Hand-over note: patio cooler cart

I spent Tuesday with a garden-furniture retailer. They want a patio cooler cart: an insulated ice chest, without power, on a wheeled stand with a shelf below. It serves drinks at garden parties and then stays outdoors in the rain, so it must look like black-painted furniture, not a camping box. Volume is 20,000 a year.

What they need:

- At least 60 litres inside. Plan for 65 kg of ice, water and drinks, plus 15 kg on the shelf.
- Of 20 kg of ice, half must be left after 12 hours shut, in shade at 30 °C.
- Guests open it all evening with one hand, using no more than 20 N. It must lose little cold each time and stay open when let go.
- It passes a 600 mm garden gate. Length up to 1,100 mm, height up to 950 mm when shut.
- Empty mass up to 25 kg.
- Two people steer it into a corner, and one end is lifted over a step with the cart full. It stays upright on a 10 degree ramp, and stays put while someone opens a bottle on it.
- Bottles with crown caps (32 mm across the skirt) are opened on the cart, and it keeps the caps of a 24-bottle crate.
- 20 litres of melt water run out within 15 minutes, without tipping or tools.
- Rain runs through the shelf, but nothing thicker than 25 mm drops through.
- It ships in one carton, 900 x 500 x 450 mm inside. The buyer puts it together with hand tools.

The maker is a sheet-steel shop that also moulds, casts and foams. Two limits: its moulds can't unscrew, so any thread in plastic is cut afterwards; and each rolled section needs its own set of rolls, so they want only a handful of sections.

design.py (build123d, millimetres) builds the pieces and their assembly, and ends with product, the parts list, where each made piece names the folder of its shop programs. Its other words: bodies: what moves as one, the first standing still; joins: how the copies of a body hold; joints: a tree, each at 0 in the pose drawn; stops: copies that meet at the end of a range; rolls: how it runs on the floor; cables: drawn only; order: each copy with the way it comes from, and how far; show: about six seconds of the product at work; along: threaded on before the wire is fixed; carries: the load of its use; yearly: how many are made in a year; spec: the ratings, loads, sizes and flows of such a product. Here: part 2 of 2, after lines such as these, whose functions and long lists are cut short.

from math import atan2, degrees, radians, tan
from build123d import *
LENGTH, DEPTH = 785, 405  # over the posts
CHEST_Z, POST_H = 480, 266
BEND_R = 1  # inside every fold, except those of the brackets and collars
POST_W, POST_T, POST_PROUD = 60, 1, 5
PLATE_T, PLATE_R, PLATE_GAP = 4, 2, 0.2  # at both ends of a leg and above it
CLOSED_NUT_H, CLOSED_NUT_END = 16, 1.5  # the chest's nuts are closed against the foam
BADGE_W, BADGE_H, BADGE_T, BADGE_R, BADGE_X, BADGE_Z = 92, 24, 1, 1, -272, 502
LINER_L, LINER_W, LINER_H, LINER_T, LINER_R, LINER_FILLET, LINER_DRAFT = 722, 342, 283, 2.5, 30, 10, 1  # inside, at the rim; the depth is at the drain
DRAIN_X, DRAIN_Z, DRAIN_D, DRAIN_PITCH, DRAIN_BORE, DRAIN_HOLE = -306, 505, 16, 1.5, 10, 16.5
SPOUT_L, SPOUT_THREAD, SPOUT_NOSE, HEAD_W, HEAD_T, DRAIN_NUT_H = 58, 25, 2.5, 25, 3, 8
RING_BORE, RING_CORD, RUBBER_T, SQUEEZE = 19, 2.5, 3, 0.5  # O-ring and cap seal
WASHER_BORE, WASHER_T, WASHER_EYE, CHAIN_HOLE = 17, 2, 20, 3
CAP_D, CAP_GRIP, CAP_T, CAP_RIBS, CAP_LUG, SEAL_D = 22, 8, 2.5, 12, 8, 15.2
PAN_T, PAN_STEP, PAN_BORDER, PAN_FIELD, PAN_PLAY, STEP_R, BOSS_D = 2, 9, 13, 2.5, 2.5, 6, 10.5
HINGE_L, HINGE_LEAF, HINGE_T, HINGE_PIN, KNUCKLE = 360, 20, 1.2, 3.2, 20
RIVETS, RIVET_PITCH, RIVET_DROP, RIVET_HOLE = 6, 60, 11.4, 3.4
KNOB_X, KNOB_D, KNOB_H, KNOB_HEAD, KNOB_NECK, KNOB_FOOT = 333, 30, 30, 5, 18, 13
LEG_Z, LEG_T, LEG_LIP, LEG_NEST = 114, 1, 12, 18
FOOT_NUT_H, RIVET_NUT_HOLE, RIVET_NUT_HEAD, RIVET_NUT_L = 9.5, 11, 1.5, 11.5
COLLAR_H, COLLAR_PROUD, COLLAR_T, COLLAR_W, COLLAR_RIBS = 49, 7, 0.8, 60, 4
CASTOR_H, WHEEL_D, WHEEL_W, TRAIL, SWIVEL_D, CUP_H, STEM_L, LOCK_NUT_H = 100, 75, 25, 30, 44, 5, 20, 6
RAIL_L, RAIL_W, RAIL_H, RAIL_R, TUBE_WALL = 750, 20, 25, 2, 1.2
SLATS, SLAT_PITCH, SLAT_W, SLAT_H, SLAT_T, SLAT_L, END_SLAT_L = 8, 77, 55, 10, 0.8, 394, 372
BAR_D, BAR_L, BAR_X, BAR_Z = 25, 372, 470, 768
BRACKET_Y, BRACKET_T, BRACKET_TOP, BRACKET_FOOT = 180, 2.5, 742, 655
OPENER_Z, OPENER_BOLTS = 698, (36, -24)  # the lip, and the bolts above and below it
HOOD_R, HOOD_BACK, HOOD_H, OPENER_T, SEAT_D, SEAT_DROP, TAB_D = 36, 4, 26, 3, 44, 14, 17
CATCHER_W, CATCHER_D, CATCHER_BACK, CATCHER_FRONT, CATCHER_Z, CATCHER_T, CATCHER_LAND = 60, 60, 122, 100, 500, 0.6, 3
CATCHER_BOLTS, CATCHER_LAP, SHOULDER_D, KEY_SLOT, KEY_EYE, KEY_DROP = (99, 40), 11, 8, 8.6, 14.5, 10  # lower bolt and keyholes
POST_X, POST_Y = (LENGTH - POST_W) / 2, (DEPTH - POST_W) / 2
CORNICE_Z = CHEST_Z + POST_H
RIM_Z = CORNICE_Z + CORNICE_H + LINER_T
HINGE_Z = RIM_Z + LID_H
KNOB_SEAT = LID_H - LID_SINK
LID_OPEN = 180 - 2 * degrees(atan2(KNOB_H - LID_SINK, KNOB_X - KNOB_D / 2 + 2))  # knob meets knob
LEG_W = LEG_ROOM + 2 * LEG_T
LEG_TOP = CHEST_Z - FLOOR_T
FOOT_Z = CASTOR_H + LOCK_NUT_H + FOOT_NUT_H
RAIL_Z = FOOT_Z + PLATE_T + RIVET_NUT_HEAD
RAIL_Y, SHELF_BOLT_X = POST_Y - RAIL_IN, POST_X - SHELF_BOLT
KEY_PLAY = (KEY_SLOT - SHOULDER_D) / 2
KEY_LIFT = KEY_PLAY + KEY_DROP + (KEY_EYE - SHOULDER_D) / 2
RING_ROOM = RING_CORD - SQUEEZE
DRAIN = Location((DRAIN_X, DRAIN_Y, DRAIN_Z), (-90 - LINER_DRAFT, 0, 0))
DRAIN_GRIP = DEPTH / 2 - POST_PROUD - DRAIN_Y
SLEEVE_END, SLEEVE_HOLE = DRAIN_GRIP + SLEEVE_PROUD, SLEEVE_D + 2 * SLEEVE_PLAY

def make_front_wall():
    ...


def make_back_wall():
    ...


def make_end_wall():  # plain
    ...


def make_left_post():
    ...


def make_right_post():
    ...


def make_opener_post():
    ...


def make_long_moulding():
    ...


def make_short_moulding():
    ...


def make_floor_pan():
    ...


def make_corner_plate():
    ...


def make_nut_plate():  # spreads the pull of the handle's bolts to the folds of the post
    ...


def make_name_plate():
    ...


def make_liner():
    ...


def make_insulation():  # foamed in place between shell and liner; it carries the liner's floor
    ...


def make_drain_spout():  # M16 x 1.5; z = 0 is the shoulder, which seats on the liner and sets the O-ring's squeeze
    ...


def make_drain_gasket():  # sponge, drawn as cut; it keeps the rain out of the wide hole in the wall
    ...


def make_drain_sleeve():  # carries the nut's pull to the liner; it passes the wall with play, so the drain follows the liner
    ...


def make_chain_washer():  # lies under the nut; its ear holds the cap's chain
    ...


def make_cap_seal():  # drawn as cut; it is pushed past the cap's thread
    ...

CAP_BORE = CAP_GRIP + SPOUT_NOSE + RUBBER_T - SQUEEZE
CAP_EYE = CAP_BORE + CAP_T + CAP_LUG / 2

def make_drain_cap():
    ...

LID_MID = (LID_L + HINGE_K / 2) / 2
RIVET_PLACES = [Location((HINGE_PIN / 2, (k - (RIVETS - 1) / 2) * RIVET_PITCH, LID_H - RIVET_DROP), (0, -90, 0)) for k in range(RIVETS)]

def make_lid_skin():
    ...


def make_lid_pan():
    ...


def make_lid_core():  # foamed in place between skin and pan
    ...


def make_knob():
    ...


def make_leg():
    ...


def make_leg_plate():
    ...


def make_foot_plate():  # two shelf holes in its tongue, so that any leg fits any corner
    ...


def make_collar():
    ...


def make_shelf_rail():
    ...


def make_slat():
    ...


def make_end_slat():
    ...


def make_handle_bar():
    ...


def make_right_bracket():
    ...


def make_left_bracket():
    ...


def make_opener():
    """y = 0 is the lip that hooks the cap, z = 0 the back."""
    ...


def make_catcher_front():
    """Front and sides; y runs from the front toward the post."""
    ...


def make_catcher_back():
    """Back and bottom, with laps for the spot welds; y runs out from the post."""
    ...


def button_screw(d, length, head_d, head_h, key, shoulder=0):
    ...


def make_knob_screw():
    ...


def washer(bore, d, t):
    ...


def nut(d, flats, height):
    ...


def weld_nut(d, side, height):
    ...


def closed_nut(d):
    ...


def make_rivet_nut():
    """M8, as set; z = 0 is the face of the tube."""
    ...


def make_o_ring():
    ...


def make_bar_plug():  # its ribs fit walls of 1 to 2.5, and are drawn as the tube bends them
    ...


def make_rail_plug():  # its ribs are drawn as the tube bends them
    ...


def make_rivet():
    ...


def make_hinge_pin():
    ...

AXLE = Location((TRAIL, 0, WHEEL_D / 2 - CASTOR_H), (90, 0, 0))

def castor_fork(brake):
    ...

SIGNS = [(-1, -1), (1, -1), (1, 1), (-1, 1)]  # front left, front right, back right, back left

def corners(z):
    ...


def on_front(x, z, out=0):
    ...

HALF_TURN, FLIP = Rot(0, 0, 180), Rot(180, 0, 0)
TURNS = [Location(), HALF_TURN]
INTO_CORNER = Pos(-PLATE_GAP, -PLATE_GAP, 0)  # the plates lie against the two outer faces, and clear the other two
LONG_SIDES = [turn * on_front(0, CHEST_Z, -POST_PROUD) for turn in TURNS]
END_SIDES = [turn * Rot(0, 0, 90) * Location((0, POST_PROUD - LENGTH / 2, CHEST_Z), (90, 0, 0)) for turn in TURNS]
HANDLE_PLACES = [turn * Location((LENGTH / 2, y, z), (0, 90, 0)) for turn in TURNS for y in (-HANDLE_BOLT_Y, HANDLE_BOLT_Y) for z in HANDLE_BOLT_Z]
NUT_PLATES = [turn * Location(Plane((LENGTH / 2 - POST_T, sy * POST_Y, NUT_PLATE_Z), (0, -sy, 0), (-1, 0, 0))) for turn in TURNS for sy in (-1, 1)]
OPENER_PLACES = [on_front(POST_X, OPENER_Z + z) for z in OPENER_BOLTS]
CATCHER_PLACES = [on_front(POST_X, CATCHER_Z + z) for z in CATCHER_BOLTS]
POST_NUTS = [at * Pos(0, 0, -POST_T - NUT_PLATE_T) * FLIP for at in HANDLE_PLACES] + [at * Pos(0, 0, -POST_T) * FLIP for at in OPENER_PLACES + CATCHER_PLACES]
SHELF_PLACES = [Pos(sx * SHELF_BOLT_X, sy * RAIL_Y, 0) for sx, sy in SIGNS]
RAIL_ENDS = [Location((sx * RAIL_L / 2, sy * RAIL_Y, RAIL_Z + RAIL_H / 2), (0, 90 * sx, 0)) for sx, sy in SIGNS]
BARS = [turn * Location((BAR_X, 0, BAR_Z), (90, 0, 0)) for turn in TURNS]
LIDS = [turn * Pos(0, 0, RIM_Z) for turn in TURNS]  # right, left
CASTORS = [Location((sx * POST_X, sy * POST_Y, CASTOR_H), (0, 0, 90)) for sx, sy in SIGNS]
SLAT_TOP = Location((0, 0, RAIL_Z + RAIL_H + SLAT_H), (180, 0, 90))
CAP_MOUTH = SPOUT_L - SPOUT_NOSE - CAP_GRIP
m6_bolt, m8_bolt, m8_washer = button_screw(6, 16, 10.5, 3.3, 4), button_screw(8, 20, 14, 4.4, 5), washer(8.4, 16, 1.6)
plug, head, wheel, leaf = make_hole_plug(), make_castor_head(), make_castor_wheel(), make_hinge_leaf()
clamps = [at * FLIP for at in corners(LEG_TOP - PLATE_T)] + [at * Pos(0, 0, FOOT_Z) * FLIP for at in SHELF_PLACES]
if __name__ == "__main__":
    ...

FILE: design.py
    corner_centre = LEG_T + BEND_R - LEG_W / 2

    def copies(piece, places, shift=Location()):
        return [place * shift * piece for place in places]

    assembly = Compound(children=[
        Pos(0, 0, LEG_TOP) * make_floor_pan(),  # Floor pan-1
        *copies(make_corner_plate(), corners(CHEST_Z), INTO_CORNER),  # Corner plate

        *copies(closed_nut(8), corners(CHEST_Z + PLATE_T)),  # Weld nut M8
        *copies(make_left_post(), corners(CHEST_Z)[::2]),  # Left post
        corners(CHEST_Z)[1] * make_opener_post(),  # Opener post-1
        corners(CHEST_Z)[3] * make_right_post(),  # Right post-1
        *copies(make_nut_plate(), NUT_PLATES),  # Nut plate
        *copies(closed_nut(6), POST_NUTS),  # Weld nut M6
        LONG_SIDES[0] * make_front_wall(),  # Front wall-1
        LONG_SIDES[1] * make_back_wall(),  # Back wall-1
        *copies(make_end_wall(), END_SIDES),  # End wall
        *copies(make_long_moulding(), TURNS, HALF_TURN * Pos(0, DEPTH / 2, CORNICE_Z)),  # Long moulding
        *copies(make_short_moulding(), TURNS, Rot(0, 0, -90) * Pos(0, LENGTH / 2, CORNICE_Z)),  # Short moulding
        Pos(0, 0, RIM_Z) * make_liner(),  # Liner-1
        Location() * make_insulation(),  # Insulation-1
        Pos(0, 0, LEG_TOP) * FLIP * plug,  # Hole plug-1
        on_front(BADGE_X, BADGE_Z, -POST_PROUD) * make_name_plate(),  # Name plate-1
        DRAIN * Pos(0, 0, LINER_T) * make_drain_sleeve(),  # Drain sleeve-1
        DRAIN * Rot(0, 0, 45) * make_drain_spout(),  # Drain spout-1
        DRAIN * Pos(0, 0, -RING_ROOM / 2) * make_o_ring(),  # O-ring-1
        DRAIN * Pos(0, 0, DRAIN_GRIP) * make_drain_gasket(),  # Drain gasket-1
        DRAIN * Pos(0, 0, SLEEVE_END) * make_chain_washer(),  # Chain washer-1
        DRAIN * Pos(0, 0, SLEEVE_END + WASHER_T) * nut(DRAIN_D, 24, DRAIN_NUT_H),  # Drain nut-1
        DRAIN * Pos(0, 0, CAP_MOUTH) * make_drain_cap(),  # Drain cap-1
        DRAIN * Pos(0, 0, SPOUT_L - SQUEEZE) * make_cap_seal(),  # Cap seal-1
        *copies(make_leg(), corners(LEG_Z)),  # Leg
        *copies(make_leg_plate(), corners(LEG_TOP - PLATE_T), INTO_CORNER),  # Leg plate
        *copies(make_foot_plate(), corners(FOOT_Z), INTO_CORNER),  # Foot plate
        *copies(weld_nut(12, 19, FOOT_NUT_H), corners(FOOT_Z), FLIP),  # Weld nut M12
        *copies(make_collar(), corners(CHEST_Z + LEG_NEST - COLLAR_H), Location((corner_centre, corner_centre, 0), (0, 0, -135))),  # Collar
        *copies(make_shelf_rail(), TURNS, Pos(0, -RAIL_Y, RAIL_Z + RAIL_H / 2)),  # Shelf rail
        *copies(make_rivet_nut(), SHELF_PLACES, Pos(0, 0, RAIL_Z)),  # Rivet nut
        *copies(make_rail_plug(), RAIL_ENDS),  # Rail plug
        *copies(make_slat(), GridLocations(SLAT_PITCH, 0, SLATS, 1), SLAT_TOP),  # Slat
        *copies(make_end_slat(), GridLocations((SLATS + 1) * SLAT_PITCH, 0, 2, 1), SLAT_TOP),  # End slat
        *copies(m8_washer, clamps),  # Washer M8
        *copies(m8_bolt, clamps, Pos(0, 0, 1.6)),  # Bolt M8
        *copies(head, CASTORS[::3]),  # Castor head
        *copies(castor_fork(False), CASTORS[::3]),  # Castor fork
        *copies(wheel, CASTORS[::3]),  # Castor wheel
        *copies(head, CASTORS[1:3]),  # Braked castor head
        *copies(castor_fork(True), CASTORS[1:3]),  # Braked castor fork
        *copies(wheel, CASTORS[1:3]),  # Braked castor wheel
        *copies(nut(12, 18, LOCK_NUT_H), CASTORS),  # Lock nut
        *copies(make_handle_bar(), BARS),  # Handle bar
        *copies(make_right_bracket(), TURNS, Pos(LENGTH / 2, -BRACKET_Y, BAR_Z)),  # Right bracket
        *copies(make_left_bracket(), TURNS, Pos(LENGTH / 2, BRACKET_Y, BAR_Z)),  # Left bracket
        *copies(make_bar_plug(), [bar * end for bar in BARS for end in (Location(), FLIP)], Pos(0, 0, BAR_L / 2)),  # Bar plug
        *copies(m6_bolt, HANDLE_PLACES, Pos(0, 0, BRACKET_T)),  # Bolt M6
        on_front(POST_X, OPENER_Z) * make_opener(),  # Bottle opener-1
        *copies(m6_bolt, OPENER_PLACES, Pos(0, 0, OPENER_T)),  # Bolt M6
        *copies(button_screw(6, 10, 13, 3, 4, shoulder=2), CATCHER_PLACES),  # Shoulder bolt
        Pos(POST_X, -DEPTH / 2, CATCHER_Z) * HALF_TURN * make_catcher_back(),  # Catcher back-1
        Pos(POST_X, -DEPTH / 2 - CATCHER_D, CATCHER_Z) * make_catcher_front(),  # Catcher front-1
        *copies(make_lid_skin(), LIDS),  # Lid skin
        *copies(make_lid_pan(), LIDS),  # Lid pan
        *copies(make_lid_core(), LIDS),  # Lid core
        *copies(plug, LIDS, Pos(LID_MID, 0, -PAN_FIELD) * FLIP),  # Hole plug
        LIDS[0] * leaf,  # Right hinge leaf-1
        LIDS[1] * leaf,  # Left hinge leaf-1
        LIDS[0] * make_hinge_pin(),  # Hinge pin-1
        *copies(make_rivet(), [lid * at for lid in LIDS for at in RIVET_PLACES]),  # Rivet
        *copies(make_knob(), LIDS, Pos(KNOB_X, 0, KNOB_SEAT)),  # Knob
        *copies(washer(5.3, 15, 1), LIDS, Pos(KNOB_X, 0, -PAN_FIELD) * FLIP),  # Washer M5
        *copies(make_knob_screw(), LIDS, Pos(KNOB_X, 0, -PAN_FIELD - 1) * FLIP),  # Knob screw
    ])


# ---------------------------------------------------------------- product

def named(piece, *numbers):
    return [f"{piece}-{n}" for n in numbers]


def made(name, material, finish):
    return {name: {"folder": name.lower().replace(" ", "_"), "material": material, "finish": finish}}


def unit(bought, material, finish, grams, *thread):
    """A bought part; a thread is given as male, diameter, pitch, from z, to z."""
    entry = {"bought": bought, "material": material, "finish": finish, "grams": grams}
    return entry | {"threads": [threaded(*thread)]} if thread else entry


def threaded(male, d, pitch, z0, z1):
    return {"male": male, "d": d, "pitch": pitch, "from": [0, 0, z0], "to": [0, 0, z1]}


def put(what, way, travel=40):
    return {"put": [what] if isinstance(what, str) else what, "from": list(way), "travel": travel}


def group(name, first, *steps):
    return {"group": name, "steps": [{"put": [first]}, *steps]}


def outward(place):
    return place.z_axis.direction


def on_drain(x, y, z):
    return list((DRAIN * Pos(x, y, z)).position)


BLACK = "#111111 gloss paint"
ABOVE, BELOW, FRONT = Vector(0, 0, 1), Vector(0, 0, -1), Vector(0, -1, 0)
FOUR = range(1, 5)
POSTS = ["Left post-1", "Opener post-1", "Left post-2", "Right post-1"]
WALLS = ["Front wall-1", "End wall-1", "Back wall-1", "End wall-2"]
MOULDINGS = ["Long moulding-1", "Short moulding-1", "Long moulding-2", "Short moulding-2"]
WALL_WAYS = [(0, -1, 0), (1, 0, 0), (0, 1, 0), (-1, 0, 0)]
ALL_SLATS = named("Slat", *range(1, SLATS + 1)) + named("End slat", 1, 2)
CASTOR_UNITS = [("Castor", 1), ("Braked castor", 1), ("Braked castor", 2), ("Castor", 2)]
HINGE_LEAVES = ["Right hinge leaf-1", "Left hinge leaf-1"]
LID_RIVETS = [named("Rivet", *range(1 + k * RIVETS, 1 + (k + 1) * RIVETS)) for k in (0, 1)]

pieces = {}
for name in ("Floor pan", "Left post", "Right post", "Opener post", "Front wall", "Back wall", "End wall", "Long moulding", "Short moulding",
             "Leg", "Collar", "Slat", "End slat", "Lid skin"):
    pieces |= made(name, "steel DC01", BLACK)
for name in ("Corner plate", "Leg plate", "Foot plate", "Nut plate", "Right bracket", "Left bracket"):
    pieces |= made(name, "structural steel S355", BLACK)

for entry in (("Shelf rail", "mild steel S235", BLACK), ("Handle bar", "mild steel S235", BLACK),
              ("Liner", "PP", "light grey plastic"), ("Lid pan", "PP", "black plastic"),
              ("Insulation", "foam", "#e8dca8 foam"), ("Lid core", "foam", "#e8dca8 foam"),  # rigid polyurethane of 50 kg/m3
              ("Drain sleeve", "PVC", "grey plastic"), ("Chain washer", "stainless steel 304", "stainless steel"),
              ("Drain spout", "acetal (POM)", "black plastic"), ("Drain cap", "PP", "black plastic"),
              ("Drain gasket", "foam", "black foam"), ("Cap seal", "rubber EPDM", "black rubber"),  # the gasket is closed-cell EPDM sponge
              ("Name plate", "aluminium 5052-H32", "aluminium"), ("Knob", "zinc", "chrome"), ("Bottle opener", "zinc", "nickel"),
              ("Catcher front", "stainless steel 430", "stainless steel"), ("Catcher back", "stainless steel 430", "stainless steel")):
    pieces |= made(*entry)
pieces["Drain spout"]["threads"] = [threaded(True, DRAIN_D, DRAIN_PITCH, SPOUT_L - SPOUT_THREAD, SPOUT_L - SPOUT_NOSE)]
pieces["Drain cap"]["threads"] = [threaded(False, DRAIN_D, DRAIN_PITCH, 0, CAP_GRIP + SPOUT_NOSE)]
HINGE = f"piano hinge 40 x 1.2, stainless, undrilled; cut to {HINGE_L} and drilled {RIVET_HOLE} every {RIVET_PITCH}"
pieces |= {
    "Bolt M6": {"bought": "ISO7380 M6x16 with locking patch", "material": "stainless steel 304", "finish": "stainless steel"},
    "Bolt M8": {"bought": "ISO7380 M8x20 with locking patch", "material": "stainless steel 304", "finish": "stainless steel"},
    "Washer M8": {"bought": "ISO7089 M8", "material": "stainless steel 304", "finish": "stainless steel"},
    "Knob screw": {"bought": "ISO7045 M5x35 with locking patch", "material": "stainless steel 304", "finish": "stainless steel"},
    "Washer M5": unit("large washer ISO7093 M5, 15 x 1, stainless", "stainless steel 304", "stainless steel", 1.2),
    "Lock nut": {"bought": "ISO4035 M12"},
    "Drain nut": {"bought": "ISO4035 M16x1.5 (fine pitch: order as ISO 8675)", "material": "stainless steel 304", "finish": "stainless steel"},
    "O-ring": {"bought": f"ORING {RING_BORE}x{RING_CORD}", "material": "rubber EPDM", "finish": "black rubber"},
    "Weld nut M6": unit(f"closed-end weld nut M6 x {CLOSED_NUT_H}, unplated", "mild steel S235", BLACK, 7, False, 6, 1, 0, 13),
    "Weld nut M8": unit(f"closed-end weld nut M8 x {CLOSED_NUT_H}, unplated", "mild steel S235", BLACK, 12, False, 8, 1.25, 0, 13),
    "Rivet nut": unit("blind rivet nut M8, flat head, sheet 0.5-3, steel", "zinc steel", "zinc steel", 6.7, False, 8, 1.25, RIVET_NUT_L - 8, RIVET_NUT_L) | {"set": True},
    "Rail plug": unit(f"tube end plug for tube {RAIL_H} x {RAIL_W} x 1-2", "polyethylene", "black plastic", 3.2),
    "Weld nut M12": unit("square weld nut DIN 928 M12, unplated", "mild steel S235", BLACK, 18, False, 12, 1.75, 0, FOOT_NUT_H),
    "Shoulder bolt": unit("button head shoulder bolt M6 x 10, shoulder 8 x 2, head 13", "stainless steel 304", "stainless steel", 5, True, 6, 1, 0, -10),
    "Hole plug": unit("hole plug 20 mm, flat head 24, panel 0.8 to 3.2", "pa66", "black plastic", 1.3),
    "Bar plug": unit("tube end plug or cap, plug for tube dia. 25 x 1-2.5", "polyethylene", "black plastic", 2.9),
    "Rivet": unit("blind rivet 3.2 x 8, dome, stainless, grip 3 to 5", "stainless steel 304", "stainless steel", 0.6) | {"set": True},
    "Right hinge leaf": unit(HINGE, "stainless steel 304", "stainless steel", 88),
    "Left hinge leaf": unit(HINGE, "stainless steel 304", "stainless steel", 88),
    "Hinge pin": unit(HINGE, "stainless steel 304", "stainless steel", 23),
}
for kind, brake in (("Castor", ""), ("Braked castor", ", brake")):
    castor = f"swivel castor with skirted fork {WHEEL_D} x {WHEEL_W}, height {CASTOR_H}, stem M12 x {STEM_L}{brake}, 75 kg"
    pieces |= {f"{kind} head": unit(castor, "zinc steel", "zinc steel", 82, True, 12, 1.75, 0, STEM_L),
               f"{kind} fork": unit(castor, "zinc steel", "zinc steel", 221 if brake else 193),
               f"{kind} wheel": unit(castor, "rubber", "dark grey rubber", 101)}

bodies = {"frame": [], "hinge pin": ["Hinge pin-1"], "drain cap": ["Drain cap-1", "Cap seal-1"], "catcher": ["Catcher back-1", "Catcher front-1"]}
joins = [["Name plate-1", "Front wall-1", "glue"], ["Hole plug-1", "Floor pan-1", "snap"], ["Cap seal-1", "Drain cap-1", "press"],
         ["Catcher front-1", "Catcher back-1", "weld"],  # spot welds
         *[[nut_, "Opener post-1", "weld"] for nut_ in named("Weld nut M6", 9, 10, 11, 12)],
         *[["Insulation-1", part, "overmould"] for part in ["Liner-1", "Drain sleeve-1", "Floor pan-1", *WALLS]],  # foamed onto the steel and the flame-treated liner
         *[[slat_, rail, "weld"] for slat_ in ALL_SLATS for rail in named("Shelf rail", 1, 2)]]  # lap welds at the lips, in a comb that sets the pitch
joints = [{"name": "lid off", "type": "slide", "on": "frame", "moves": "hinge pin", "at": [0, 0, RIM_Z], "axis": [0, 0, 1], "range": [0, 60], "loose": True},
          # the catcher hangs by its weight; lifted, it is drawn forward off the bolts' heads
          {"name": "catcher", "type": "slide", "on": "frame", "moves": "catcher", "at": list(CATCHER_PLACES[0].position), "axis": [0, 0, 1], "range": [0, KEY_LIFT], "holds_by": "hand"},
          {"name": "drain cap", "type": "screw", "on": "frame", "moves": "drain cap", "at": on_drain(0, 0, CAP_MOUTH), "axis": list(outward(DRAIN)),
           "pitch": DRAIN_PITCH, "range": [0, 8 * 360], "comes_out": True}]
stops = [{"joint": "catcher", "at": end, "between": ["Catcher back-1", "Shoulder bolt-1"]} for end in (0, KEY_LIFT)]
order = []
for k, n in enumerate(FOUR):  # the four corners
    kind, copy = CASTOR_UNITS[k]
    plate = k or 4  # nut plates count from the front right
    handle_nuts = named("Weld nut M6", 2 * plate - 1, 2 * plate)
    joins += [[f"Corner plate-{n}", "Floor pan-1", "weld"], [POSTS[k], "Floor pan-1", "weld"], [WALLS[k], "Floor pan-1", "weld"],  # the walls are spot welded on all four edges
              [WALLS[k], POSTS[k], "weld"], [WALLS[k], POSTS[n % 4], "weld"], [MOULDINGS[k], WALLS[k], "weld"], [MOULDINGS[k], MOULDINGS[k - 1], "weld"],
              [MOULDINGS[k], POSTS[k], "weld"], [MOULDINGS[k], POSTS[n % 4], "weld"],
              *[[f"{part}-{n}", f"Leg-{n}", "weld"] for part in ("Leg plate", "Foot plate", "Collar")],
              [f"Weld nut M8-{n}", f"Corner plate-{n}", "weld"], [f"Weld nut M12-{n}", f"Foot plate-{n}", "weld"],  # projection welds
              *[[nut_, f"Nut plate-{plate}", "weld"] for nut_ in handle_nuts],
              [f"Nut plate-{plate}", POSTS[k], "weld"], [f"Corner plate-{n}", POSTS[k], "weld"],  # stitched along their edges
              [f"Rivet nut-{n}", f"Shelf rail-{k // 2 + 1}", "crimp"], [f"Rail plug-{n}", f"Shelf rail-{k // 2 + 1}", "press"],
              [f"Bar plug-{n}", f"Handle bar-{k // 2 + 1}", "press"]]
    bodies |= {f"fork {n}": [f"{kind} fork-{copy}"], f"wheel {n}": [f"{kind} wheel-{copy}"]}
    joints += [{"name": f"swivel {n}", "type": "hinge", "on": "frame", "moves": f"fork {n}", "at": list(CASTORS[k].position), "axis": [0, 0, 1]},
               {"name": f"wheel {n}", "type": "hinge", "on": f"fork {n}", "moves": f"wheel {n}", "at": list((CASTORS[k] * AXLE).position), "axis": [1, 0, 0]}]
    inward = outward(NUT_PLATES[plate - 1])
    order += [group(f"nuts {n}", f"Nut plate-{plate}", put(handle_nuts, inward, 10)),
              group(f"post {n}", POSTS[k], put(f"@nuts {n}", inward, 15), *([put(named("Weld nut M6", 9, 10, 11, 12), -FRONT, 10)] if k == 1 else [])),
              {"group": f"castor {n}", "steps": [{"put": [f"{kind} {part}-{copy}" for part in ("head", "fork", "wheel")]}, put(f"Lock nut-{n}", ABOVE)]},
              group(f"plate {n}", f"Corner plate-{n}", put(f"Weld nut M8-{n}", ABOVE)),
              group(f"foot {n}", f"Foot plate-{n}", put(f"Weld nut M12-{n}", BELOW)),
              group(f"leg {n}", f"Leg-{n}", put(f"Leg plate-{n}", ABOVE), put(f"@foot {n}", BELOW), put(f"Collar-{n}", (*SIGNS[k], 0), 60))]
for k, (n, side) in enumerate(((1, "right"), (2, "left"))):  # the two ends
    way = Vector(1 - 2 * k, 0, 0)
    joins += [[f"Right bracket-{n}", f"Handle bar-{n}", "weld"], [f"Left bracket-{n}", f"Handle bar-{n}", "weld"],
              [f"Lid core-{n}", f"Lid skin-{n}", "overmould"], [f"Lid core-{n}", f"Lid pan-{n}", "overmould"], [f"Hole plug-{n + 1}", f"Lid pan-{n}", "snap"]]
    bodies[f"{side} lid"] = [f"{part}-{n}" for part in ("Lid skin", "Lid pan", "Lid core", "Knob", "Washer M5", "Knob screw")] + [f"Hole plug-{n + 1}", HINGE_LEAVES[k], *LID_RIVETS[k]]
    joints.append({"name": f"{side} lid", "type": "hinge", "on": "hinge pin", "moves": f"{side} lid", "at": [0, 0, HINGE_Z], "axis": list(way.cross(ABOVE)),
                   "range": [0, LID_OPEN], "holds_by": "hand"})
    stops += [{"joint": f"{side} lid", "at": 0, "between": [f"Lid pan-{n}", "Liner-1"]}, {"joint": f"{side} lid", "at": LID_OPEN, "between": named("Knob", n, 3 - n)}]
    order += [group(f"handle {n}", f"Handle bar-{n}", put([f"Right bracket-{n}", f"Left bracket-{n}"], BELOW - way),
                    put(f"Bar plug-{2 * n - 1}", outward(BARS[k])), put(f"Bar plug-{2 * n}", -outward(BARS[k])))]


def fit_leg(n):
    """A leg goes on from the end, round its post, and is bolted up from inside."""
    sx, sy = SIGNS[n - 1]
    return [put(f"@leg {n}", (sx, 0, 0), 100), *[{"put": [f"{part}-{n}"], "path": [[0, 0, -30], [-90 * sx, -90 * sy, 0]]} for part in ("Washer M8", "Bolt M8")]]


order += [
    group("chest", "Floor pan-1",
          put([f"@plate {n}" for n in FOUR], ABOVE), put([f"@post {n}" for n in FOUR], ABOVE),
          *[put(wall, way) for wall, way in zip(WALLS, WALL_WAYS)], *[put(rail, ABOVE) for rail in MOULDINGS],
          put("Liner-1", ABOVE, LINER_H + 30), put("Drain sleeve-1", outward(DRAIN)),  # a pin in the liner's hole centres the sleeve until the foam has set
          {"put": ["Insulation-1"], "in_place": "poured"}, put("Hole plug-1", BELOW),
          put("O-ring-1", -outward(DRAIN), 10), put("Drain spout-1", -outward(DRAIN), SPOUT_L + 1),
          put("Drain gasket-1", outward(DRAIN)), put("Chain washer-1", outward(DRAIN)), put("Drain nut-1", outward(DRAIN)),
          put("Name plate-1", FRONT), put(named("Shoulder bolt", 1, 2), FRONT)),
    group("shelf", "Shelf rail-1", put(ALL_SLATS, ABOVE), put("Shelf rail-2", BELOW), put(named("Rivet nut", *FOUR), BELOW),
          *[put(f"Rail plug-{n}", outward(end)) for n, end in zip(FOUR, RAIL_ENDS)]),
    group("cap", "Drain cap-1", put("Cap seal-1", -outward(DRAIN))),
    group("catcher", "Catcher back-1", put("Catcher front-1", FRONT, CATCHER_D)),
    {"group": "lid", "steps": [  # the hinge is swung open for the riveting tool
        {"put": [*HINGE_LEAVES, "Hinge pin-1"]}, put("Lid skin-1", (1, 0, 0)), put("Lid pan-1", BELOW), put(LID_RIVETS[0], (-1, 0, 0), 6),
        put("Lid skin-2", (-1, 0, 0)), put("Lid pan-2", BELOW), put(LID_RIVETS[1], (1, 0, 0), 6),
        {"put": named("Lid core", 1, 2), "in_place": "poured"}, put(named("Hole plug", 2, 3), BELOW),
        put(named("Washer M5", 1, 2), BELOW), put(named("Knob screw", 1, 2), BELOW), put(named("Knob", 1, 2), ABOVE)]},
    {"put": ["@chest"]},  # it lies upside down until the castors are in
    *fit_leg(1), *fit_leg(4), put("@shelf", (1, 0, 0), 100), *fit_leg(2), *fit_leg(3),
    put(named("Washer M8", 5, 6, 7, 8), BELOW), put(named("Bolt M8", 5, 6, 7, 8), BELOW),
    *[put(f"@castor {n}", BELOW) for n in FOUR],
    put("@handle 1", (1, 0, 0)), put(named("Bolt M6", *FOUR), (1, 0, 0), 20), put("@handle 2", (-1, 0, 0)), put(named("Bolt M6", 5, 6, 7, 8), (-1, 0, 0), 20),
    put("Bottle opener-1", FRONT), put(named("Bolt M6", 9, 10), FRONT),
    {"put": ["@catcher"], "path": [[0, 0, KEY_PLAY + KEY_DROP], [0, -20, 0]]},
    put("@cap", outward(DRAIN)), put("@lid", ABOVE),
]

product = {
    "name": "Rolling patio cooler",
    "yearly": 20000,
    "pieces": pieces,
    "bodies": bodies,
    "joins": joins,
    "joints": joints,
    "stops": stops,
    "rolls": {"along": [0, -1, 0], "wheels": [[f"wheel {n}", f"{kind} wheel-{copy}"] for n, (kind, copy) in zip(FOUR, CASTOR_UNITS)]},
    "order": order,
    "show": [{"move": {"roll": 200}, "seconds": 1.2}, {"move": {"right lid": LID_OPEN}, "seconds": 1.5}, {"move": {"right lid": 0}, "seconds": 1.2},
             {"move": {"left lid": 110}, "seconds": 1.2}, {"move": {"left lid": 0}, "seconds": 1}],
    "cables": [{"d": 2, "finish": "stainless steel",  # a ball chain, whose balls swivel as the cap turns, hooked into both eyes
                "through": [["frame", on_drain(0, WASHER_EYE, SLEEVE_END), list(outward(DRAIN))], ["frame", on_drain(0, 55, SPOUT_L), list(outward(DRAIN))],
                            ["drain cap", on_drain(0, 0, CAP_MOUTH + CAP_EYE), [0, 0, 1]]]}],
    "carries": [{"on": ["Liner-1"], "newtons": 750}, {"on": ALL_SLATS, "newtons": 200}],
    "spec": {"size": [953, 514, 851], "grams": 24400,
             "loads": [{"on": "Handle bar-1", "newtons": 520, "way": list(ABOVE), "at": [BAR_X, 0, BAR_Z]}],  # one end of the full cart is lifted; the far castors carry the rest
             "flows": [{"of": "water", "bar": 0.03, "in": on_drain(0, 0, -RING_ROOM), "out": on_drain(0, 4, CAP_MOUTH + CAP_BORE + 4),
                        "open": {"drain cap": 7 * 360}, "shut": {"drain cap": 0}, "bore": DRAIN_BORE}]},  # the cap leaves its thread in the sixth turn
}
